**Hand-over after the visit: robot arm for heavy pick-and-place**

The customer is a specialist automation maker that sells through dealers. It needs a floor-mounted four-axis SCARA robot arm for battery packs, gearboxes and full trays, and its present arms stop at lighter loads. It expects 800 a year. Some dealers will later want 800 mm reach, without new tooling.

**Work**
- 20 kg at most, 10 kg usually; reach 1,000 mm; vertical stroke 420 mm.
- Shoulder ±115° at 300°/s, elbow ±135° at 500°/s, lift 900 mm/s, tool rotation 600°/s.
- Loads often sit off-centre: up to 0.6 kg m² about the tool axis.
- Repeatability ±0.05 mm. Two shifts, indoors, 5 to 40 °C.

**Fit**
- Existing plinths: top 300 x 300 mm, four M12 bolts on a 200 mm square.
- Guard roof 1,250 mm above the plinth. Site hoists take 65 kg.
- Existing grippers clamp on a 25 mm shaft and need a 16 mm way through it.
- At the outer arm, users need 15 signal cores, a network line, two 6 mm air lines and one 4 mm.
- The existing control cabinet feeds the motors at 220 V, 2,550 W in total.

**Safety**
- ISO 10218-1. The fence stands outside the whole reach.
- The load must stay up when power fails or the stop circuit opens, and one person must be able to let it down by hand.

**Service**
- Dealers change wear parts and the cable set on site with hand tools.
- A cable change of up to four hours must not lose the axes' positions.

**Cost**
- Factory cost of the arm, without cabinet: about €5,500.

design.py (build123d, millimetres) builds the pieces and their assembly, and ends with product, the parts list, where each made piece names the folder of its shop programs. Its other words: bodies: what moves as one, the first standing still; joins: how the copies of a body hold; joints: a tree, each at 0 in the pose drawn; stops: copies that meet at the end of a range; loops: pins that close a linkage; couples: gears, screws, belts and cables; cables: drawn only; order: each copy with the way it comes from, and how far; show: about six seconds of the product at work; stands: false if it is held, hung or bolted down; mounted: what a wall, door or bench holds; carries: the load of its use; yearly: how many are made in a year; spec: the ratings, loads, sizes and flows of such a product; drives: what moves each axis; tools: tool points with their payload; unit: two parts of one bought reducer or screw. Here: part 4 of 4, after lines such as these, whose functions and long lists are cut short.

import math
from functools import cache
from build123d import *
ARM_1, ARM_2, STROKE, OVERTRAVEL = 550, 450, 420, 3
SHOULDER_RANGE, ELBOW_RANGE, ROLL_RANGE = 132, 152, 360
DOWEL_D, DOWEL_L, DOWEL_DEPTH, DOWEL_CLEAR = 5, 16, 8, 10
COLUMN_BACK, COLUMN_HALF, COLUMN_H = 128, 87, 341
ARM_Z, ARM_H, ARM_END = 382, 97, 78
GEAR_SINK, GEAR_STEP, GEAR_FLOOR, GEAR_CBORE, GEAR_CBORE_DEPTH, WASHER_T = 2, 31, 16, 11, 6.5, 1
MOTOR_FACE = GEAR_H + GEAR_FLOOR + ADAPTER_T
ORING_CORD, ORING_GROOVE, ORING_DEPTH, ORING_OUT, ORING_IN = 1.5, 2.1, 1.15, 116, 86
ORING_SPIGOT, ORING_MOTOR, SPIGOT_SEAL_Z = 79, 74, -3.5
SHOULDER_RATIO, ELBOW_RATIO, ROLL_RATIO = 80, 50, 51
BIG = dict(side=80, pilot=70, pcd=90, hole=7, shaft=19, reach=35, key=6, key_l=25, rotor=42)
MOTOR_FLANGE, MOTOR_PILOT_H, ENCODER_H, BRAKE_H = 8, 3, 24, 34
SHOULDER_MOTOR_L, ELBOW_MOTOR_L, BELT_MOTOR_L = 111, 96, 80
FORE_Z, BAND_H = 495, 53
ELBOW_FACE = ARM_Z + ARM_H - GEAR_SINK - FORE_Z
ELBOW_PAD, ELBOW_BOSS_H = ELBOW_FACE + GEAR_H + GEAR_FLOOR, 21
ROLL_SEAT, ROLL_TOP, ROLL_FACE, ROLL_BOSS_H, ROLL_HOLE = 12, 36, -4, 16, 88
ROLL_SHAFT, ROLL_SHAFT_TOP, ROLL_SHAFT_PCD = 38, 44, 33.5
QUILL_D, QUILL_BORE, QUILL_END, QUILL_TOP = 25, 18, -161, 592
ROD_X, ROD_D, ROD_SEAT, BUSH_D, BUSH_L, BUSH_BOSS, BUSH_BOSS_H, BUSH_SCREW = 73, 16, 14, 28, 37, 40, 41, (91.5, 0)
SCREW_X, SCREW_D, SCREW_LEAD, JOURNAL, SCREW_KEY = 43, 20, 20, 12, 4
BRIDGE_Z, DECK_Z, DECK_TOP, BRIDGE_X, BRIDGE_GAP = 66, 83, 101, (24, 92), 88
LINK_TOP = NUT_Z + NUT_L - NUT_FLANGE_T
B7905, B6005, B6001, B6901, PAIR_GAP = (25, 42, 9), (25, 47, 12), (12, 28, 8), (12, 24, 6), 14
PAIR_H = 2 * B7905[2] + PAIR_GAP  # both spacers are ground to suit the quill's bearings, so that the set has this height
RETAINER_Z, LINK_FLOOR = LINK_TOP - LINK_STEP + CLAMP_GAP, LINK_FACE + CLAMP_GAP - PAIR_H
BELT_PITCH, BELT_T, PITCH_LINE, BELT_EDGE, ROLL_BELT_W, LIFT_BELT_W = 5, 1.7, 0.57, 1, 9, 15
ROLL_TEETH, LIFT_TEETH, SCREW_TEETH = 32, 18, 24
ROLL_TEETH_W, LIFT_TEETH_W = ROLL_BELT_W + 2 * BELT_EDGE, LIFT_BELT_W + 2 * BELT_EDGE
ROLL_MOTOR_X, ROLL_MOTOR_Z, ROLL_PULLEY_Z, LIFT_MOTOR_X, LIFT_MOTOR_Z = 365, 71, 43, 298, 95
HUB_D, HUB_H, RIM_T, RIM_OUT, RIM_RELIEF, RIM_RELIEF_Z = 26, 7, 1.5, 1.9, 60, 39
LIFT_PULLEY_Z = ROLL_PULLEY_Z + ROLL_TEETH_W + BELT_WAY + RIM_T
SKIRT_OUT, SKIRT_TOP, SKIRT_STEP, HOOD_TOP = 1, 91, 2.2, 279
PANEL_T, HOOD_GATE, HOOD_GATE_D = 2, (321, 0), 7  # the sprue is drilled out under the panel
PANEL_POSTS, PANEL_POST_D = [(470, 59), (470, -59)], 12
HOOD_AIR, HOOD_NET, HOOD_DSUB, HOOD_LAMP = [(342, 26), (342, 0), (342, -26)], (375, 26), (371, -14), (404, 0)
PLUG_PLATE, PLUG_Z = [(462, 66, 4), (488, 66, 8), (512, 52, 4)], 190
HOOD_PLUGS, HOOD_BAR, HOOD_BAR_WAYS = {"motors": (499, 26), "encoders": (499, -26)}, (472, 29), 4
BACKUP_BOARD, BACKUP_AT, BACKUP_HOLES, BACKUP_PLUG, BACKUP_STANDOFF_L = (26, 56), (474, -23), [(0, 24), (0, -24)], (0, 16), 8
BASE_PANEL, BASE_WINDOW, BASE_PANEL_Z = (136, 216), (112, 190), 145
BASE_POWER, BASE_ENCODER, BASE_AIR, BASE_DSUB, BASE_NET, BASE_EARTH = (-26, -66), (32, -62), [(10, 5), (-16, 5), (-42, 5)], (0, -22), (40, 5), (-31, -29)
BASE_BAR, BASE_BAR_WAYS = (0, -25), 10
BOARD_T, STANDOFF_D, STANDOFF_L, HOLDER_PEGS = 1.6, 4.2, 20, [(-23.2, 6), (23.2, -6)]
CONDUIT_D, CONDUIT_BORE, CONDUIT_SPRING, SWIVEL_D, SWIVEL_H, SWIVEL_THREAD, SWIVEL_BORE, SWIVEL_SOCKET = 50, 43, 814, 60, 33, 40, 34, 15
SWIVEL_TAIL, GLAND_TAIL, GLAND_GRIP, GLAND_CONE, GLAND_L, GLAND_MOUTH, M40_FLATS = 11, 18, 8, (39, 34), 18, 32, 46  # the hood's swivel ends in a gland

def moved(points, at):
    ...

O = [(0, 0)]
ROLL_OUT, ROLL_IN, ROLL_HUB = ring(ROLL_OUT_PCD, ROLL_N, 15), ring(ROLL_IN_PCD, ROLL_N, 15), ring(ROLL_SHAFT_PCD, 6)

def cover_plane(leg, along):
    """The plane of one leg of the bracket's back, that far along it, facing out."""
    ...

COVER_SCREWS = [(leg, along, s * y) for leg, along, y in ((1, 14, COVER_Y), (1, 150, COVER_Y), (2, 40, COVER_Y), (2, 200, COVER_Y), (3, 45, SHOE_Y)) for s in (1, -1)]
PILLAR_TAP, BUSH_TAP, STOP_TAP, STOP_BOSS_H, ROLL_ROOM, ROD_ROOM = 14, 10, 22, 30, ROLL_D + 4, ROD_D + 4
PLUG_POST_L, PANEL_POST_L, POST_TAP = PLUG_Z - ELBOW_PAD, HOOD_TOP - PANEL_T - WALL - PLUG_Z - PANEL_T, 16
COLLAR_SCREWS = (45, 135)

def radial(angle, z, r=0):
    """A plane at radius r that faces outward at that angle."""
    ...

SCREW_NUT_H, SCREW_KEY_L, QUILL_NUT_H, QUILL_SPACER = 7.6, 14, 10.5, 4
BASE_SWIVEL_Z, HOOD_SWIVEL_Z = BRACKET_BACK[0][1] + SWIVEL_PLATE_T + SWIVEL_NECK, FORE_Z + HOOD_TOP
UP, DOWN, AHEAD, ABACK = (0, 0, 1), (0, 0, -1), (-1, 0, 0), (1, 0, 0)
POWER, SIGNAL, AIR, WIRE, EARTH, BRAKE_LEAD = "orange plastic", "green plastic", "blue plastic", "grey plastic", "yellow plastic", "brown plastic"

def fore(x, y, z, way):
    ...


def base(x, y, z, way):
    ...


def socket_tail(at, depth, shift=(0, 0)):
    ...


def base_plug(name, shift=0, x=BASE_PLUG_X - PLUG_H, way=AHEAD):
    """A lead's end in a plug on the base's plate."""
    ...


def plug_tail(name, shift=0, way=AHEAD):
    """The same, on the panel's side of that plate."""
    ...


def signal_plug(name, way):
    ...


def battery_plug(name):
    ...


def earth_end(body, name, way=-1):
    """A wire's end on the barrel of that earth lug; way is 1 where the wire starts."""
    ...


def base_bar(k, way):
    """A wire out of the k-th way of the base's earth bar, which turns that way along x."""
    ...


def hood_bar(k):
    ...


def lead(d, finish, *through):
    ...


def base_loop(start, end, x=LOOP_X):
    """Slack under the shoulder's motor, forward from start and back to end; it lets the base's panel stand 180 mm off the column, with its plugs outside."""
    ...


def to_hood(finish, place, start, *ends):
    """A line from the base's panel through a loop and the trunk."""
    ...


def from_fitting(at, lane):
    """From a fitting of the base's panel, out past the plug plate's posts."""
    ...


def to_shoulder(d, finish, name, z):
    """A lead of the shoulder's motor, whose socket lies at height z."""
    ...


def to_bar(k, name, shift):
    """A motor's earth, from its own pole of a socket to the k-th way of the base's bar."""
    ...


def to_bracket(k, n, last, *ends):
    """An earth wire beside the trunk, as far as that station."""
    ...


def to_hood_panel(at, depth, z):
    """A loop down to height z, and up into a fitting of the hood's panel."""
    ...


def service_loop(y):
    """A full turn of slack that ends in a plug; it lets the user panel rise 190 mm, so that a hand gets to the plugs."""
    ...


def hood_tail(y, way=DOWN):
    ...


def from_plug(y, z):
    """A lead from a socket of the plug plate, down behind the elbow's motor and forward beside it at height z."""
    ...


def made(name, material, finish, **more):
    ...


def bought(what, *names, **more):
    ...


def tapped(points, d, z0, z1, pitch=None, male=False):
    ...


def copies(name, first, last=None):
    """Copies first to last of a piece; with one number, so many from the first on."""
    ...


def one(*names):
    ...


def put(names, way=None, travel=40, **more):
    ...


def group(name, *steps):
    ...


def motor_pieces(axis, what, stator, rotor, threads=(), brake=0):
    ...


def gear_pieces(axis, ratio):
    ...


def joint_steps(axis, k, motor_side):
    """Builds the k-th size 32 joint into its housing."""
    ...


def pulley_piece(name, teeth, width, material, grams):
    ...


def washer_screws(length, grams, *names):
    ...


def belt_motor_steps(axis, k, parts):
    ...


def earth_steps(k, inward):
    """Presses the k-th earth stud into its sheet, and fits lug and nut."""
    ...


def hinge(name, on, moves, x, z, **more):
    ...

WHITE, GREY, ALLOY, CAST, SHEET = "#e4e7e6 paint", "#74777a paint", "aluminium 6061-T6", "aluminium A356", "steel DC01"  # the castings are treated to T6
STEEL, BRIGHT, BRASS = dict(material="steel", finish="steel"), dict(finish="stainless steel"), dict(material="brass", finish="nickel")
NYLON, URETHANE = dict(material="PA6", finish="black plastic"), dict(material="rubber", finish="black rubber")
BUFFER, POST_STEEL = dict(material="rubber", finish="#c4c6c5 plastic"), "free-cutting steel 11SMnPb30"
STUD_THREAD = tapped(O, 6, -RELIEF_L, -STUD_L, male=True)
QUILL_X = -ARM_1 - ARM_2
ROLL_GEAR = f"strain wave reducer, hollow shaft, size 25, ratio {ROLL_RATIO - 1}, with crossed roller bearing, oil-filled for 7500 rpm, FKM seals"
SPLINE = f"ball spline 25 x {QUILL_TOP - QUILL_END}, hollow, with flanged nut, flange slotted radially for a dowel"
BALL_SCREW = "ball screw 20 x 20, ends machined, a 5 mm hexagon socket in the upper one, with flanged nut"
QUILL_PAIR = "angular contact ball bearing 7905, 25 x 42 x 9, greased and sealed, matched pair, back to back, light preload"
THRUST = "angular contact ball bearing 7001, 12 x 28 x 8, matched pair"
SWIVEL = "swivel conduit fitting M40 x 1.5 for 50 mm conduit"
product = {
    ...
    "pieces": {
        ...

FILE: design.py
        **made("Battery board", "FR4", "green"), **made("Signal board", "FR4", "green"), **made("Backup board", "FR4", "green"), **made("Motor adapter", ALLOY, "aluminium"),
        **made("Clamp yoke", SHEET, "zinc steel"), **made("Base plug plate", SHEET, "zinc steel"), **made("Backstop spacer", "stainless steel 303", "stainless steel"),
        **made("Inner arm", "aluminium 6063-T6", WHITE), **made("End cap", "PC-ABS", "#e4e7e6 plastic"), **made("Arm lid", "PC-ABS", "#e4e7e6 plastic"),
        **made("Stop spacer", "stainless steel 303", "stainless steel"), **made("Forearm", CAST, GREY, threads=tapped(PANEL_POSTS, 6, ELBOW_PAD, ELBOW_PAD - PILLAR_TAP)),
        **made("Hood", "PC-ABS", "#e4e7e6 plastic"), **made("Tower", "PC-ABS", "#e4e7e6 plastic"), **made("User panel", SHEET, "#a9adaf paint"), **made("Plug plate", SHEET, "zinc steel"),
        **made("Panel post", POST_STEEL, "zinc steel", threads=STUD_THREAD), **made("Plug post", POST_STEEL, "zinc steel", threads=STUD_THREAD + tapped(O, 6, PLUG_POST_L, PLUG_POST_L - POST_TAP)),
        **made("Spline adapter", "stainless steel 303", "stainless steel"), **made("Nose sleeve", ALLOY, WHITE), **made("Quill collar", "stainless steel 303", "stainless steel"),
        **made("Tie plate", ALLOY, "#85888b anodised aluminium"), **made("Guide rod", "hardened shaft steel", "chrome"), **made("Upper link", ALLOY, "aluminium"),
        **made("Bearing retainer", SHEET, "zinc steel"), **made("Bearing cap", SHEET, "zinc steel"), **made("Bridge", ALLOY, "aluminium"),
        **made("Mast", "aluminium 6063-T6", "aluminium"), **made("Top plate", ALLOY, "aluminium"), **made("Motor plate", "mild steel S235", "zinc steel"),
        **made("Roll pulley", ALLOY, "#5d5f5e anodised aluminium"),

        **motor_pieces("Shoulder", "AC servo motor 220 V 1000 W 3.18 N m, 80 mm flange, shaft seal, absolute encoder", 1750, 700, tapped(O, 6, -BIG["reach"], 16 - BIG["reach"])),
        **motor_pieces("Elbow", "AC servo motor 220 V 750 W 2.39 N m, 80 mm flange, shaft seal, absolute encoder", 1500, 600, tapped(O, 6, -BIG["reach"], 16 - BIG["reach"])),
        **motor_pieces("Lift", "AC servo motor 220 V 400 W 1.27 N m, 60 mm flange, absolute encoder, 24 V brake 1.5 N m", 730, 290, brake=380),
        **motor_pieces("Roll", "AC servo motor 220 V 400 W 1.27 N m, 6000 rpm at most, 60 mm flange, absolute encoder", 730, 270),
        **gear_pieces("Shoulder", SHOULDER_RATIO), **gear_pieces("Elbow", ELBOW_RATIO),
        **bought(ROLL_GEAR, "Roll flexspline", grams=950, **STEEL),
        **bought(ROLL_GEAR, "Roll circular spline", grams=650, threads=tapped(ROLL_IN, 4, ROLL_FACE, ROLL_FACE + 12), **STEEL),
        **bought(ROLL_GEAR, "Roll wave generator", grams=380, threads=tapped(ROLL_HUB, 3, ROLL_SHAFT_TOP, ROLL_SHAFT_TOP - 8), **STEEL),
        **bought(SPLINE, "Quill", grams=1320, threads=tapped(O, QUILL_D, QUILL_TOP, RETAINER_Z + 1, 1.5, True), **STEEL), **bought(SPLINE, "Spline nut", grams=560, **STEEL),
        **bought(BALL_SCREW, "Ball screw", grams=1180, threads=tapped(O, JOURNAL, LIFT_PULLEY_Z - RIM_T - SCREW_NUT_H - 2, LIFT_PULLEY_Z + 1, 1, True), **STEEL),
        **bought(BALL_SCREW, "Ball nut", grams=340, **STEEL),
        **bought("linear ball bushing LM16UU", "Rod bushing", grams=70, **STEEL),
        **bought(QUILL_PAIR, "Quill bearing inner", grams=13, **STEEL), **bought(QUILL_PAIR, "Quill bearing outer", grams=29, **STEEL),
        **bought(f"spacer ring 25 x 30 x 14, ground level with the outer one to a set {PAIR_H} high within 0.02", "Inner pair spacer", grams=23, **STEEL),
        **bought(f"spacer ring 37 x 42 x 14, ground level with the inner one to a set {PAIR_H} high within 0.02", "Outer pair spacer", grams=33, **STEEL),
        **bought("BEARING 6005", "Tie bearing inner", "Tie bearing outer"),
        **bought("BEARING 6901", "Top bearing inner", "Top bearing outer"),
        **bought(THRUST, "Thrust bearing inner", grams=7, **STEEL),
        **bought(THRUST, "Thrust bearing outer", grams=17, **STEEL),
        **bought("shim ring DIN 988 20 x 28 x 0.2, thickness chosen at assembly", "Thrust shim", grams=0.5, **STEEL),
        **bought("self-locking shaft nut GUK M25 x 1.5", "Quill nut", grams=40, threads=tapped(O, QUILL_D, 0, QUILL_NUT_H, 1.5), **STEEL),
        **bought("self-locking shaft nut GUK M12 x 1", "Screw lock nut", grams=13, threads=tapped(O, JOURNAL, 0, SCREW_NUT_H, 1), **STEEL),
        **bought("circlip DIN 471 25 x 1.2", "Quill circlip", grams=2, flexible=True, material="spring steel", finish="blackened steel"),
        **bought("ground spacer ring 12 x 17 x 3", "Pulley spacer", grams=3, **STEEL), **bought("ground spacer ring 25 x 29 x 4", "Quill spacer", grams=5, **STEEL),
        **bought("parallel key DIN 6885 6 x 6 x 25", "Generator key", grams=7, **STEEL), **bought("parallel key DIN 6885 5 x 5 x 20", "Pulley key", grams=4, **STEEL),
        **bought("parallel key DIN 6885 4 x 4 x 14", "Screw key", grams=2, **STEEL),
        **pulley_piece("Lift motor pulley", LIFT_TEETH, LIFT_TEETH_W, "steel", 82), **pulley_piece("Roll motor pulley", ROLL_TEETH, ROLL_TEETH_W, "aluminium", 72),
        **bought(f"HTD 5M pulley, {SCREW_TEETH} teeth, {LIFT_TEETH_W} wide, one flange, bore 12 H7 with keyway", "Screw pulley", grams=126, **STEEL),
        **bought(f"toothed belt HTD 890-5M, 5 mm pitch, {ROLL_BELT_W} wide", "Roll belt", grams=30, **URETHANE), **bought(f"toothed belt HTD 615-5M, 5 mm pitch, {LIFT_BELT_W} wide", "Lift belt", grams=35, **URETHANE),
        **bought("polyurethane bush 17.5 x 30 x 12, 90 Shore A", "Shoulder buffer", grams=7, **BUFFER), **bought("polyurethane bush 15.5 x 28 x 10, 90 Shore A", "Stop buffer", grams=5, **BUFFER),
        **bought("self-adhesive polyurethane buffer ring 22 x 32 x 6, 90 Shore A", "Lift buffer", grams=3, **URETHANE),
        **bought(f"ORING {ORING_IN}x{ORING_CORD}", "Spline O-ring", material="rubber NBR"), **bought(f"ORING {ORING_OUT}x{ORING_CORD}", "Output O-ring", material="rubber NBR"),
        **bought(f"ORING {ORING_SPIGOT}x{ORING_CORD}", "Adapter O-ring", material="rubber NBR"), **bought(f"ORING {ORING_MOTOR}x{ORING_CORD}", "Motor O-ring", material="rubber NBR"),
        **bought("flexible PA12 conduit 50 mm, cut to length", "Conduit", grams=330, material="PA12", finish="#232426 plastic"),
        **bought("oval rubber sleeve grommet for a 50 x 40 hole", "Cable sleeve", grams=11, material="rubber NBR", finish="black rubber"),
        **bought("half of a pipe clamp DIN 3015-1, group 5, bore 35", "Clamp jaw", grams=26, material="PP", finish="black plastic"),
        **bought("slit elastomer insert with rims for a 35 mm pipe clamp, 13 cables, 70 Shore A", "Clamp insert", grams=30, material="rubber NBR", finish="black rubber"),
        **bought("slit conical insert for an M40 gland, 13 cables, 70 Shore A", "Gland insert", grams=17, material="rubber NBR", finish="black rubber"),
        **bought("gland cap nut M40 x 1.5 with a cone, for the swivel's thread", "Gland nut", grams=22, threads=tapped(O, SWIVEL_THREAD, -GLAND_GRIP, 1, 1.5), **NYLON),
        **bought(SWIVEL, "Swivel base", grams=28, threads=tapped(O, SWIVEL_THREAD, 0, -GLAND_TAIL, 1.5, True), **NYLON), **bought(SWIVEL, "Swivel collar", grams=35, **NYLON),
        **bought(SWIVEL, "Tall swivel base", grams=38, threads=tapped(O, SWIVEL_THREAD, 0, -SWIVEL_TAIL, 1.5, True), **NYLON),
        **bought("panel plug M40, 250 V, 7 poles of 25 A and 14 of 13 A, leading earth, keyed, for motor power and brake", "Power socket", grams=150, threads=tapped(O, 40, 0, -16, 1.5, True), **BRASS),
        **bought("panel socket and plug, 18 poles, three of them leading earths, 250 V 23 A, keyed and latched", "Motor connector", grams=30, **NYLON),
        **bought("panel socket and plug, 24 poles, 50 V 3 A, keyed and latched", "Encoder connector", grams=22, **NYLON),
        **bought("panel socket and plug, 16 poles, 50 V 3 A, keyed and latched", "User connector", grams=14, **NYLON),
        **bought("panel socket and plug, 4 poles, one a leading earth, 250 V 23 A, keyed and latched", "Shoulder motor connector", grams=10, **NYLON),
        **bought("panel socket and plug, 8 poles, 50 V 3 A, keyed and latched", "Shoulder encoder connector", grams=7, **NYLON),
        **bought(f"brass earth bar 9 x 7, {BASE_BAR_WAYS} ways to 6 mm2, a clamp screw each", "Base earth bar", grams=36, **BRASS),
        **bought(f"brass earth bar 9 x 7, {HOOD_BAR_WAYS} ways to 6 mm2, a clamp screw each", "Hood earth bar", grams=19, **BRASS),
        **bought("panel socket M25, 26 poles, keyed, for the encoders", "Encoder socket", grams=60, threads=tapped(O, 25, 0, -16, 1.5, True), **BRASS),
        **bought("RJ45 panel coupler M20", "Network socket", grams=22, threads=tapped(O, 20, 0, -16, 1.5, True), **BRASS),
        **bought("D-sub socket, 15 poles", "User socket", grams=10, **STEEL),
        **bought("push-in bulkhead union M14 for 6 mm tube", "Air fitting 6", grams=24, threads=tapped(O, 14, 0, -16, 1, True), **BRASS),
        **bought("push-in bulkhead union M12 for 4 mm tube", "Air fitting 4", grams=16, threads=tapped(O, 12, 0, -16, 1, True), **BRASS),
        **bought("amber panel lamp M20, LED, 24 V 20 mA", "Lamp", grams=12, threads=tapped(O, 20, 0, -16, 1.5, True), material="PC", finish="#b4560f plastic"),
        **bought("panel nut M12 x 1", "Panel nut M12", grams=3, threads=tapped(O, 12, 0, 4, 1), **BRASS), **bought("panel nut M20 x 1.5", "Panel nut M20", grams=5, threads=tapped(O, 20, 0, 4, 1.5), **BRASS),
        **bought("panel nut M25 x 1.5", "Panel nut M25", grams=12, threads=tapped(O, 25, 0, 5, 1.5), **BRASS), **bought("panel nut M40 x 1.5", "Panel nut M40", grams=28, threads=tapped(O, 40, 0, 6, 1.5), **BRASS),
        **bought("panel nut M14 x 1", "Panel nut M14", grams=4, threads=tapped(O, 14, 0, 4, 1), **BRASS),
        **bought("D-sub jack post, M3 x 8 outside, 4-40 inside", "Jack post", grams=1, threads=tapped(O, 3, 0, -8, male=True), **BRASS), **bought("ISO4032 M3", "Jack nut"),
        **bought("CLINCH M4", "Battery lid nut"), **bought("STUD M4x10", "Earth stud"), **bought("serrated ring terminal M4 for 1.5 to 4 mm2", "Earth lug", grams=1, **BRASS),
        **bought(f"ISO2338 {DOWEL_D}x{DOWEL_L}", "Dowel"), **bought(f"STANDOFF M3x{STANDOFF_L}", "Standoff"), **bought(f"STANDOFF M3x{BACKUP_STANDOFF_L}", "Short standoff"),
        **bought("ISO7089 M6", "Generator washer"), **bought("large washer ISO 7093 M4, 4.3 x 12 x 1", "Bushing washer", grams=1, **STEEL),
        **washer_screws(16, 4, "Plate screw"), **washer_screws(20, 5, "Gear screw", "Output screw"), **washer_screws(40, 8, "Adapter screw"),
        **bought("ISO4762 M12x20", "Shoulder buffer screw"), **bought("ISO4762 M10x16", "Stop screw", "Buffer screw", **BRIGHT), **bought("ISO4762 M10x25", "Backstop screw", **BRIGHT),
        **bought("ISO4762 M6x50", "Jaw screw"), **bought("ISO4032 M6", "Post nut"), **bought("ISO4762 M8x35", "Rod screw"), **bought("ISO4762 M8x25", "Column screw"),
        **bought("ISO4762 M6x45", "Bridge screw"), **bought("ISO4762 M6x30", "Mast screw"), **bought("ISO4762 M6x16", "Bracket screw", "Joint motor screw", "Generator screw"), **bought("ISO4762 M5x20", "Clamp screw"),
        **bought("ISO4762 M5x16", "Belt motor screw", "Spline nut screw"), **bought("ISO4762 M4x35", "Roll gear screw"), **bought("ISO4762 M4x20", "Spline adapter screw"), **bought("ISO4017 M4x20", "Tension screw"),
        **bought("ISO4032 M4", "Tension nut", "Earth nut"), **bought("ISO4762 M4x12", "Sleeve screw"), **bought("ISO4762 M4x10", "Bearing cap screw"), **bought("ISO4762 M4x10", "Yoke screw", **BRIGHT),
        **bought("ISO4762 M3x12", "Roll pulley screw"), **bought("ISO4762 M3x10", "Retainer screw", "Bar screw"), **bought("ISO4762 M3x6", "Board screw", "Connector screw", **BRIGHT),
        **bought("ISO7380 M6x20", "Top plate screw", "Ball nut screw"), **bought("ISO7380 M4x16", "User panel screw", **BRIGHT), **bought("ISO7380 M4x12", "Hood screw", **BRIGHT),
        **bought("ISO7380 M4x10", "Base panel screw", "Post screw", "Arm cover screw", **BRIGHT), **bought("ISO7380 M4x8", "Bracket cover screw", "Swivel plate screw", "Bushing screw", "Battery lid screw", "Earth screw", **BRIGHT),
        **bought("ISO4026 M4x6", "Collar screw", "Pulley set screw"), **bought("TAPPING 3.5x9.5", "Panel tapping screw", **BRIGHT),
    },
    "bodies": {
        "base": one("Foot plate", "Column"),
        "shoulder rotor": one("Shoulder rotor", "Shoulder wave generator", "Generator key", "Generator washer", "Generator screw"),
        "arm": [*one("Inner arm", "Shoulder flexspline", "Elbow flexspline", "Shoulder buffer", "Shoulder buffer screw", "Stop spacer", "Stop screw"), *copies("Output O-ring", 2), *copies("Output screw", 24),
                *copies("End cap", 2), *copies("Arm lid", 2), *copies("Arm cover screw", 16)],

        "forearm": [*one("Forearm", "Elbow circular spline", "Spline O-ring-2", "Motor adapter-2", "Adapter O-ring-2", "Motor O-ring-2", "Elbow stator", "Elbow encoder", "Roll flexspline", "Roll belt", "Lift belt", "Rod bushing", "Bushing washer",
                         "Bushing screw", "Bridge", "Thrust shim", "Bearing cap", "Top plate", "Top bearing outer", "Lift stator", "Lift brake", "Lift encoder", "Roll stator", "Roll encoder", "Hood", "Tower", "User panel",
                         "Signal board", "Network socket-2", "User socket-2", "Air fitting 4-2", "Lamp", "Swivel base", "Gland insert", "Gland nut", "Panel nut M40-2", "Backstop spacer", "Backstop screw",
                         "Mast", "Plug plate", "Motor connector", "Encoder connector", "Hood earth bar", "Backup board", "Earth stud-4", "Earth lug-4", "Earth nut-4", "Earth lug-6", "Earth screw-2"),
                    *copies("Gear screw", 13, 24), *copies("Adapter screw", 5, 8), *copies("Joint motor screw", 5, 8), *copies("Stop buffer", 2), *copies("Buffer screw", 2), *copies("Dowel", 5, 6),
                    *copies("Roll gear screw", 12), *copies("Bridge screw", 4), *copies("Thrust bearing outer", 2), *copies("Bearing cap screw", 4), *copies("Lift buffer", 2), *copies("Plug post", 2),
                    *copies("Mast screw", 2), *copies("Top plate screw", 2), *copies("Motor plate", 2), *copies("Plate screw", 8), *copies("Tension screw", 2), *copies("Tension nut", 2), *copies("Belt motor screw", 8),
                    *copies("Panel post", 2), *copies("Hood screw", 6), *copies("User panel screw", 2), *copies("Panel tapping screw", 4), *copies("Standoff", 5, 6), *copies("Board screw", 5, 8),
                    *copies("Jack post", 3, 4), *copies("Jack nut", 3, 4), *copies("Air fitting 6", 3, 4), *copies("Panel nut M14", 3, 4), "Panel nut M12-2", *copies("Panel nut M20", 2, 3),
                    *copies("Connector screw", 4), *copies("Bar screw", 2), *copies("Short standoff", 2)],
        "elbow rotor": one("Elbow rotor", "Elbow wave generator", "Generator key-2", "Generator washer-2", "Generator screw-2"),
        "carriage": [*one("Upper link", "Ball nut", "Guide rod", "Rod screw", "Tie plate", "Clamp screw", "Tie bearing outer", "Outer pair spacer", "Bearing retainer"),
                     *copies("Ball nut screw", 6), *copies("Quill bearing outer", 2), *copies("Retainer screw", 3)],
        "quill": [*one("Quill", "Quill circlip", "Quill spacer", "Quill nut", "Quill collar", "Inner pair spacer", "Tie bearing inner"), *copies("Collar screw", 2), *copies("Quill bearing inner", 2)],
        "nose": [*one("Spline adapter", "Roll circular spline", "Spline nut", "Nose sleeve", "Dowel-7"), *copies("Spline adapter screw", 12), *copies("Spline nut screw", 4), *copies("Sleeve screw", 3)],
        "roll input": [*one("Roll wave generator", "Roll pulley"), *copies("Roll pulley screw", 6)],
        "roll rotor": one("Roll rotor", "Roll motor pulley", "Pulley key-2", "Pulley set screw-2"),
        "lift screw": [*one("Ball screw", "Pulley spacer", "Screw pulley", "Screw key", "Screw lock nut", "Top bearing inner"), *copies("Thrust bearing inner", 2)],
        "lift rotor": one("Lift rotor", "Lift motor pulley", "Pulley key", "Pulley set screw"),
        "conduit": ["Conduit-1", *copies("Swivel collar", 2)],
    },
    "joins": [
        *([pin, "Column-1", "press"] for pin in copies("Dowel", 4)), *([pin, "Forearm-1", "press"] for pin in copies("Dowel", 5, 6)), ["Dowel-7", "Spline adapter-1", "press"],
        *([post, "Base panel-1", "press"] for post in copies("Standoff", 4)), *([post, "User panel-1", "press"] for post in copies("Standoff", 5, 6)),
        ["Tie bearing outer-1", "Tie plate-1", "press"], ["Tie bearing inner-1", "Quill-1", "press"], ["Top bearing inner-1", "Ball screw-1", "press"],
        ["Tie plate-1", "Guide rod-1", "clamp"], ["Lift buffer-1", "Bearing cap-1", "glue"], ["Lift buffer-2", "Top plate-1", "glue"],
        *([nut, "Base panel-1", "press"] for nut in [*copies("Battery lid nut", 2), "Earth stud-1"]), *([f"Stop buffer-{k}", f"Buffer screw-{k}", "press"] for k in (1, 2)),
        ["Shoulder buffer-1", "Shoulder buffer screw-1", "press"], ["Earth stud-2", "Bracket cover-1", "press"], ["Earth stud-3", "Swivel plate-1", "press"], ["Earth stud-4", "User panel-1", "press"],
        ["Cable sleeve-1", "Bracket-1", "press"], ["Clamp insert-1", "Clamp jaw-1", "clamp"], *([post, "Plug plate-1", "press"] for post in copies("Short standoff", 2)),
        ["Tower-1", "Hood-1", "snap"], ["Conduit-1", "Swivel collar-1", "snap"], ["Conduit-1", "Swivel collar-2", "snap"],
    ],
    "joints": [
        hinge("shoulder", "base", "arm", 0, ARM_Z, range=[-SHOULDER_RANGE, SHOULDER_RANGE]),
        hinge("elbow", "arm", "forearm", -ARM_1, FORE_Z, range=[-ELBOW_RANGE, ELBOW_RANGE]),
        {"name": "lift", "type": "slide", "on": "forearm", "moves": "carriage", "at": [QUILL_X + ROD_X, 0, FORE_Z + BUSH_L / 2], "axis": [0, 0, 1], "range": [-STROKE - OVERTRAVEL, OVERTRAVEL]},
        hinge("roll", "carriage", "quill", QUILL_X, FORE_Z + LINK_TOP - PAIR_H / 2, range=[-ROLL_RANGE, ROLL_RANGE]),
        hinge("shoulder rotor", "base", "shoulder rotor", 0, ARM_Z - MOTOR_FACE),
        hinge("elbow rotor", "forearm", "elbow rotor", -ARM_1, FORE_Z + MOTOR_FACE),
        hinge("lift screw", "forearm", "lift screw", QUILL_X + SCREW_X, FORE_Z + DECK_TOP - B6001[2]),
        hinge("lift rotor", "forearm", "lift rotor", QUILL_X + LIFT_MOTOR_X, FORE_Z + LIFT_MOTOR_Z),
        hinge("nose", "forearm", "nose", QUILL_X, FORE_Z + ROLL_SEAT),
        hinge("roll input", "forearm", "roll input", QUILL_X, FORE_Z + ROLL_TOP),
        hinge("roll rotor", "forearm", "roll rotor", QUILL_X + ROLL_MOTOR_X, FORE_Z + ROLL_MOTOR_Z),
        hinge("conduit swivel", "base", "conduit", 0, BASE_SWIVEL_Z + 8),
    ],
    # Shoulder and elbow meet their buffers one degree past their ranges, and the lift its own 3 mm past each end of the 420 mm that the controller uses.
    # The buffers of shoulder and elbow hold the drives' peak torque and a run at teaching speed; from working speed the drives brake the arm, by shorting the windings if the power fails.
    # Near a limit the controller allows only the speed from which that braking stops the arm. The stops do not bound a safeguarded space: the cell's fence lies outside the whole reach.
    # While the shoulder is past 100 degrees, the controller keeps the elbow within 149 degrees to the same side, so that the hood clears the bracket.
    # At full stroke the quill ends 86 mm under the foot, so the robot stands on a riser or at a table's edge.
    "stops": [{"joint": "lift", "at": OVERTRAVEL, "between": ["Ball nut-1", "Lift buffer-2"]}, {"joint": "lift", "at": -STROKE - OVERTRAVEL, "between": ["Ball nut-1", "Lift buffer-1"]}],
    "loops": [{"between": ["conduit", "forearm"], "at": [-ARM_1, 0, HOOD_SWIVEL_Z + 8], "axis": [0, 0, 1]}],
    "couples": [
        {"follows": "shoulder rotor", "drive": "shoulder", "ratio": -SHOULDER_RATIO, "between": ["Shoulder wave generator-1", "Shoulder flexspline-1"], "unit": True},
        {"follows": "elbow rotor", "drive": "elbow", "ratio": ELBOW_RATIO, "between": ["Elbow wave generator-1", "Elbow flexspline-1"], "unit": True},
        {"follows": "lift screw", "drive": "lift", "ratio": -360 / SCREW_LEAD, "between": ["Ball screw-1", "Ball nut-1"], "unit": True},
        {"follows": "lift rotor", "drive": "lift screw", "between": ["Lift motor pulley-1", "Screw pulley-1"], "belt": "Lift belt-1"},
        {"follows": "nose", "drive": "roll", "ratio": 1, "between": ["Spline nut-1", "Quill-1"], "unit": True},
        {"follows": "roll input", "drive": "nose", "ratio": ROLL_RATIO, "between": ["Roll wave generator-1", "Roll circular spline-1"], "unit": True},
        {"follows": "roll rotor", "drive": "roll input", "between": ["Roll motor pulley-1", "Roll pulley-1"], "belt": "Roll belt-1"},
    ],
    # The controller scales its moves to the load that it is told: it keeps the shoulder's bearing under 580 N m (6 m/s2 of lift with 20 kg at full reach)
    # and the spline nut under 110 N m (10 m/s2 sideways with 20 kg at full stroke).
    "drives": [
        {"joint": "shoulder", "by": ["Shoulder stator-1", "Shoulder rotor-1"], "rated": 150, "peak": 350, "speed": 360},
        {"joint": "elbow", "by": ["Elbow stator-1", "Elbow rotor-1"], "rated": 85, "peak": 200, "speed": 575},
        {"joint": "lift", "by": ["Lift stator-1", "Lift rotor-1"], "rated": 450, "peak": 1300, "speed": 1000, "brake": True},
        {"joint": "roll", "by": ["Roll stator-1", "Roll rotor-1"], "rated": 45, "peak": 100, "speed": 705},
    ],
    "tools": [{"on": "Quill-1", "at": [QUILL_X, 0, FORE_Z + QUILL_END], "payload_kg": 20}],
    # Supply, all from the controller's cabinet, whose drives guard the motors against overload and whose two-channel stop circuit cuts the drives and the brake output, so that the brake closes:
    #   220 V three-phase from one drive to each motor, through the power socket: shoulder 6.3 A (19 A peak), elbow 4.8 A (17 A), lift and roll 2.8 A (10 A) each
    #     shoulder, elbow and earth on its 25 A poles and 1.5 mm2, lift and roll on its 13 A poles and 0.75 mm2. The shoulder's goes on through its own connector, the others through
    #     both motor connectors: three phases and a leading earth to each motor, 12 poles, and 4 more for the signal board's supply at the base, or 2 for the brake in the forearm
    #   24 V 1 A, through the power socket to the signal board: lift brake 0.3 A from the brake output; lamp 20 mA
    #     controller, brake and lamp each have a plug of another family, which fits no other socket
    #   5 V 1 A, through the encoder socket and the encoder connectors: four absolute encoders, each with a serial pair to its drive; 7 poles to each, with battery and screen
    #   3.6 V under 1 mA, from the battery board into the encoder cables: keeps the turn counts. While the harness is unplugged, the backup board's capacitors keep those of the forearm for 5 hours
    #   Earth: 2.5 mm2 from the power socket to the base's bar; from there a wire and a way each to panel, shoulder flange, the four motors, bracket cover, swivel plate and the hood's bar;
    #     from the hood's bar to forearm and user panel
    #   For the user: 15 cores of 0.5 A, a network line and three air tubes of 6 bar, from panel to panel
    # The trunk is gripped by the clamp in the column and by the gland under the hood's swivel, 1.65 m apart, and twists by 175 degrees a metre at most. Its cables are rated for 360 degrees a metre,
    # and laid up in a helix, one turn to the conduit's arch, so that none has to change its length as the bundle rolls over. They are drawn side by side
    "cables": [
        # The base panel's own loom, from its sockets and the battery to its plug plate
        lead(7, POWER, socket_tail(BASE_POWER, 16, (-10, -6)), plug_tail("shoulder motor", -3)), lead(5, SIGNAL, socket_tail(BASE_ENCODER, 16, (6, -4)), plug_tail("shoulder encoder", -3)),
        *(lead(6.5, POWER, socket_tail(BASE_POWER, 16, (2, v)), plug_tail("motors", v - 2)) for v in (-12, -5, 2)), lead(4, WIRE, socket_tail(BASE_POWER, 16, (10, -2)), plug_tail("motors", 5.5)),
        *(lead(5, SIGNAL, socket_tail(BASE_ENCODER, 16, (-3, v)), plug_tail("encoders", v - 3)) for v in (-6, 0, 6)), lead(7, WIRE, socket_tail(BASE_DSUB, 10), plug_tail("user")),
        lead(3, "red plastic", battery_plug("encoders"), base(104, 6, 138, (-1, 1, -2)), plug_tail("encoders", 12)),
        lead(3, "red plastic", battery_plug("shoulder encoder"), base(106, 28, 128, (-1, 0, -2)), plug_tail("shoulder encoder", 4)),
        # Shoulder motor and encoder, which are plugged at the motor before it is lowered into the column
        to_shoulder(7, POWER, "shoulder motor", ARM_Z + GEAR_SINK - MOTOR_FACE - SHOULDER_MOTOR_L + 4),
        to_shoulder(5, SIGNAL, "shoulder encoder", ARM_Z + GEAR_SINK - MOTOR_FACE - SHOULDER_MOTOR_L - 18),
        # Power and encoder cables of elbow, lift and roll, from plug plate to plug plate
        *(to_hood(POWER, place, [base_plug("motors", v)], *service_loop(y)) for place, v, y in ((3, -12, 38), (7, -4, 29), (10, 4, 20))),
        *(to_hood(SIGNAL, place, [base_plug("encoders", v)], *service_loop(y)) for place, v, y in ((5, -9, -38), (11, 0, -28), (8, 9, -18))),
        # The motors' own leads from there, which are plugged in before the hood goes on, and the backup board's lead to the encoders' battery poles
        lead(6.5, POWER, hood_tail(38), fore(ARM_2 + 9, 47, ELBOW_FACE + MOTOR_FACE + ELBOW_MOTOR_L - 10, AHEAD)),
        lead(5, SIGNAL, hood_tail(-38), fore(ARM_2 + 8, -47, ELBOW_FACE + MOTOR_FACE + ELBOW_MOTOR_L + 8, AHEAD)),
        lead(6.5, POWER, *from_plug(29, 115), fore(430, 47, 115, AHEAD), fore(350, 46, 161, AHEAD), fore(LIFT_MOTOR_X + 9, 37, LIFT_MOTOR_Z + BELT_MOTOR_L - 14, AHEAD)),
        lead(5, SIGNAL, *from_plug(-28, 126), fore(430, -47, 126, AHEAD), fore(345, -42, 216, AHEAD), fore(LIFT_MOTOR_X + 8, -36, LIFT_MOTOR_Z + BELT_MOTOR_L + BRAKE_H + 11, AHEAD)),
        lead(6.5, POWER, *from_plug(20, 105), fore(435, 46, 105, AHEAD), fore(ROLL_MOTOR_X + 9, 37, ROLL_MOTOR_Z + BELT_MOTOR_L - 14, AHEAD)),
        lead(5, SIGNAL, *from_plug(-18, 116), fore(432, -46, 116, AHEAD), fore(ROLL_MOTOR_X + 8, -36, ROLL_MOTOR_Z + BELT_MOTOR_L + 11, AHEAD)),
        lead(3, BRAKE_LEAD, *from_plug(13, 96), fore(425, 56, 100, AHEAD), fore(375, 52, 185, (-1, -1, 1)), fore(LIFT_MOTOR_X + 30, 8, LIFT_MOTOR_Z + BELT_MOTOR_L + 20, AHEAD)),
        lead(3, "red plastic", fore(*moved([BACKUP_PLUG], BACKUP_AT)[0], PLUG_Z + BACKUP_STANDOFF_L + BOARD_T + 6, UP), fore(486, -4, 216, (4, 1, 0)), fore(520, 0, 182, DOWN),
             fore(509, -6, 170, (-2, -1, 0)), hood_tail(-12, UP)),
        # User's signals, network and air; the network line has its own plugs, and the tubes are pushed in
        to_hood(WIRE, 2, [base_plug("user")], *to_hood_panel(HOOD_DSUB, 10, 212)),
        to_hood(WIRE, 1, from_fitting(BASE_NET, 61), *to_hood_panel(HOOD_NET, 16, 212)),
        *(to_hood(AIR, place, from_fitting(low, lane), *to_hood_panel(high, 16, 200)) for place, low, lane, high in zip((6, 4, 9), BASE_AIR, (54, -53, -60), HOOD_AIR)),
        # 24 V, brake output and lamp output to the signal board; from there to the motor connector for the brake, and to the lamp
        to_hood(WIRE, 0, [base_plug("motors", 12)], fore(474, 0, 224, ABACK), signal_plug("controller", UP)),
        lead(3, BRAKE_LEAD, signal_plug("brake", DOWN), fore(474, -14, 227, (-2, 0, -1)), *service_loop(13)),
        lead(3, "white plastic", signal_plug("lamp", DOWN), fore(450, 20, 216, AHEAD), fore(*HOOD_LAMP, HOOD_TOP - 16, UP)),
        # Earth, by the ways of the base's bar: flange, shoulder motor, panel, power socket, elbow, lift and roll motors, hood's bar, bracket cover, swivel plate
        lead(3, EARTH, *base_bar(0, AHEAD), *base_loop(base_bar(0, AHEAD)[1], base(40, -68, 136, ABACK), -10), base(96, -68, 192, UP), base(96, -66, 320, UP), earth_end("base", "flange")),
        to_bar(1, "shoulder motor", 4), lead(3, EARTH, *base_bar(2, ABACK), earth_end("base", "base panel")),
        lead(3.5, EARTH, *base_bar(3, ABACK), base(86, -18, 112, (1, 0, -3)), base(COLUMN_BACK + PANEL_T - 16, BASE_POWER[0], BASE_PANEL_Z + BASE_POWER[1] + 12, ABACK)),
        *(to_bar(k, "motors", v) for k, v in ((4, 16), (5, 13), (6, 10))),
        to_hood(EARTH, 12, base_bar(7, AHEAD), fore(396, 2, 184, AHEAD), fore(352, 8, 204, UP), fore(384, 16, 226, ABACK), hood_bar(0)),
        to_bracket(8, -2, 6, base(166, 19.5, 375, UP), earth_end("base", "cover")), to_bracket(9, 2, 8, base(62, 19.5, 632, (-3, 0, 2)), earth_end("base", "swivel plate")),
        # From the hood's bar
        lead(3, EARTH, earth_end("forearm", "user panel", 1), fore(372, -52, 222, (-1, 0, -1)), fore(338, 0, 184, (0, 1, 0)), fore(380, 52, 186, ABACK), hood_bar(1)),
        lead(3, EARTH, earth_end("forearm", "forearm", 1), fore(484, 70, 80, (-1, 0, 1)), fore(438, 62, 165, UP), fore(448, 48, 194, (1, -1, 0.3)), hood_bar(3)),
    ],
    "order": [
        group("pedestal", put("Column"), put(copies("Dowel", 2), DOWN, 20), put("Foot plate", DOWN), put(copies("Column screw", 7), DOWN), put(copies("Dowel", 3, 4), UP, 20),
              put("Clamp yoke", UP, 180), put(copies("Yoke screw", 4), ABACK)),
        put("@pedestal"),
        group("shoulder", put("Shoulder flange"), put("Earth lug-5", DOWN), put("Earth screw-1", DOWN), *joint_steps("Shoulder", 1, DOWN)),
        put("@shoulder", UP, 220), put(copies("Column screw", 8, 14), UP),
        group("inner arm", put("Inner arm"), put("Shoulder buffer screw", DOWN), put("Shoulder buffer", DOWN), put("Stop spacer", UP), put("Stop screw", UP)),
        put("@inner arm", UP), put(copies("Output screw", 12), UP, 120),
        group("forearm", put("Forearm"), put("Earth lug-6", UP), put("Earth screw-2", UP), *joint_steps("Elbow", 2, UP),
              put(copies("Buffer screw", 2), DOWN), put(copies("Stop buffer", 2), DOWN), put("Backstop spacer", DOWN), put("Backstop screw", DOWN), put(copies("Dowel", 5, 6), UP),
              put("Rod bushing", UP, 100), put("Bushing washer", UP, 60), put("Bushing screw", UP, 70),
              put(one("Roll flexspline", "Roll circular spline", "Roll wave generator"), UP, 100), put(copies("Roll gear screw", 12), UP, 100),
              put("Roll pulley", UP, 60), put(copies("Roll pulley screw", 6), UP, 60),
              group("spline", put("Spline adapter"), put("Dowel-7", UP), put(one("Quill", "Spline nut"), UP, 170), put(copies("Spline nut screw", 4), UP)),
              put("@spline", DOWN, 620), put(copies("Spline adapter screw", 12), DOWN, 160),
              put("Nose sleeve", DOWN, 160), put(copies("Sleeve screw", 3), DOWN, 160), put("Quill circlip", UP, 60),
              *belt_motor_steps("Roll", 2, ("stator", "rotor", "encoder")),
              group("bridge", put("Bridge"), put("Thrust shim", UP), put(one("Thrust bearing inner-1", "Thrust bearing outer-1"), UP), put(one("Thrust bearing inner-2", "Thrust bearing outer-2"), UP),
                    put("Bearing cap", UP), put(copies("Bearing cap screw", 4), UP), put("Lift buffer-1", UP)),
              group("link", put("Upper link"), put(one("Quill bearing inner-1", "Quill bearing outer-1"), UP), put(one("Inner pair spacer", "Outer pair spacer"), UP),
                    put(one("Quill bearing inner-2", "Quill bearing outer-2"), UP), put("Bearing retainer", UP), put(copies("Retainer screw", 3), UP)),
              group("lift", put(one("Ball screw", "Ball nut")), put("@link", DOWN, 540), put(copies("Ball nut screw", 6), UP), put("@bridge", DOWN, 70),
                    put("Pulley spacer", DOWN), put("Screw key", ABACK, 60), put("Screw pulley", DOWN), put("Screw lock nut", DOWN),
                    put("Mast", UP, 520), put(copies("Mast screw", 2), DOWN)),
              put("@lift", UP, 730), put(copies("Bridge screw", 4), UP, 60), put("Quill spacer", UP), put("Quill nut", UP),
              *belt_motor_steps("Lift", 1, ("stator", "rotor", "brake", "encoder")),
              # The rod goes in after the belts, and is drawn out again to change one. The lift belt then passes under the ball screw's end and between the two pulleys.
              # The roll belt takes the same way and goes over the quill's end, with the quill's nut off and the link run up; bridge, mast and ball screw stay.
              put("Guide rod", DOWN, 700), put("Rod screw", UP, 60),
              put("Quill collar", DOWN, 70), *(put(f"Collar screw-{k + 1}", tuple(radial(angle, 0).z_dir), 20) for k, angle in enumerate(COLLAR_SCREWS)),
              group("tie plate", put("Tie plate"), put(one("Tie bearing inner", "Tie bearing outer"), UP)),
              put("@tie plate", DOWN, 60), put("Clamp screw", (0, 1, 0)),
              group("top plate", put("Top plate"), put("Lift buffer-2", DOWN)),
              put("@top plate", UP), put(one("Top bearing inner", "Top bearing outer"), UP), put(copies("Top plate screw", 2), UP),
              group("plug plate", put("Plug plate"), put(copies("Short standoff", 2), DOWN), put(one("Motor connector", "Encoder connector", "Hood earth bar", "Backup board"), UP),
                    put([*copies("Connector screw", 4), *copies("Bar screw", 2), *copies("Board screw", 7, 8)], UP)),
              put(copies("Plug post", 2), UP, 160), put("@plug plate", UP), put(copies("Panel post", 2), UP)),
        put("@forearm", UP, 60), put(copies("Output screw", 13, 24), DOWN, 120),
        put("End cap-1", ABACK), put(copies("Arm cover screw", 4), ABACK), put("End cap-2", AHEAD), put(copies("Arm cover screw", 5, 8), AHEAD),
        put("Arm lid-1", UP), put(copies("Arm cover screw", 9, 12), UP), put("Arm lid-2", DOWN), put(copies("Arm cover screw", 13, 16), DOWN),
        put("Bracket", ABACK, 200), put(copies("Bracket screw", 4), ABACK, 70), put("Cable sleeve", ABACK, 80),
        put("Hood", UP, 570), put(copies("Hood screw", 6)[::2], (0, 1, 0)), put(copies("Hood screw", 6)[1::2], (0, -1, 0)),
        group("user panel", put("User panel"), put(copies("Standoff", 5, 6), UP), *earth_steps(4, DOWN), put(one("Swivel base", "Swivel collar-2"), UP), put("Panel nut M40-2", DOWN),
              put("User socket-2", UP), put(copies("Jack post", 3, 4), UP), put(copies("Jack nut", 3, 4), DOWN),
              put([*one("Network socket-2", "Air fitting 4-2", "Lamp"), *copies("Air fitting 6", 3, 4)], UP),
              put([*copies("Panel nut M20", 2, 3), *copies("Panel nut M14", 3, 4), "Panel nut M12-2"], DOWN), put("Signal board", DOWN), put(copies("Board screw", 5, 6), DOWN)),
        group("swivel plate", put("Swivel plate"), *earth_steps(3, DOWN), put(one("Tall swivel base", "Swivel collar"), UP), put("Panel nut M40", DOWN, 20)),
        # The harness is drawn through conduit, swivels and gland on the bench, gets its plugs and is tested whole. On the robot its upper plugs go into the hood's plug plate,
        # and its lower ones down the open bracket, one at a time through the sleeve, and out of the column's window to the base's plug plate. It comes out the same way.
        group("harness", put("@user panel"), put("Conduit", UP), put("@swivel plate", DOWN), put("Gland insert", DOWN), put("Gland nut", DOWN)),
        put("@harness", UP, 60), put([*copies("User panel screw", 2), *copies("Panel tapping screw", 4), *copies("Swivel plate screw", 4)], UP),
        put("Clamp jaw-1", ABACK, 100), put("Clamp insert", ABACK, 90), put("Clamp jaw-2", ABACK, 70), put(copies("Jaw screw", 2), ABACK, 100),
        group("base plug plate", put("Base plug plate"), put(copies("Panel post", 3, 5), ABACK), put(copies("Post nut", 3), AHEAD),
              put(one("Motor connector-2", "Encoder connector-2", "User connector", "Shoulder motor connector", "Shoulder encoder connector", "Base earth bar"), AHEAD),
              put([*copies("Connector screw", 5, 14), *copies("Bar screw", 3, 4)], AHEAD)),
        group("base panel", put("Base panel"), put(copies("Standoff", 4), ABACK), put(copies("Battery lid nut", 2), AHEAD), *earth_steps(1, AHEAD),
              put("User socket", ABACK), put(copies("Jack post", 2), ABACK), put(copies("Jack nut", 2), AHEAD),
              put([*one("Power socket", "Encoder socket", "Network socket", "Air fitting 4"), *copies("Air fitting 6", 2)], ABACK),
              put([*one("Panel nut M40-3", "Panel nut M25", "Panel nut M20", "Panel nut M12"), *copies("Panel nut M14", 2)], AHEAD), put("Battery board", AHEAD), put(copies("Board screw", 4), AHEAD),
              put("@base plug plate", AHEAD), put(copies("Post screw", 3), ABACK)),
        put("@base panel", ABACK, 130), put(copies("Base panel screw", 6), ABACK), put("Battery lid", ABACK), put(copies("Battery lid screw", 2), ABACK),
        group("bracket cover", put("Bracket cover"), *earth_steps(2, AHEAD)), put("@bracket cover", ABACK, 150),
        *(put(copies("Bracket cover screw", 2 * k + 1, 2 * k + 2), tuple(cover_plane(leg, 0).z_dir), 20) for k, (leg, _, _) in enumerate(COVER_SCREWS[::2])),
        put("Tower", UP, 430),
    ],
    "show": [
        {"move": {"shoulder": 70, "elbow": 65, "roll": -90}, "seconds": 1.1}, {"move": {"lift": -290}, "seconds": 0.6}, {"move": {"lift": 0}, "seconds": 0.6},
        {"move": {"shoulder": -65, "elbow": -95, "roll": 270}, "seconds": 1.5}, {"move": {"lift": -290}, "seconds": 0.6}, {"move": {"lift": 0}, "seconds": 0.6},
        {"move": {"shoulder": 0, "elbow": 0, "roll": 0}, "seconds": 1.1},
    ],
    "carries": [{"on": ["Quill-1"], "newtons": 200}],
    "stands": False,
    "mounted": ["Foot plate-1"],
    "spec": {"grams": 57000, "volts": 220, "watts": 2550, "celsius": [5, 40]},
}
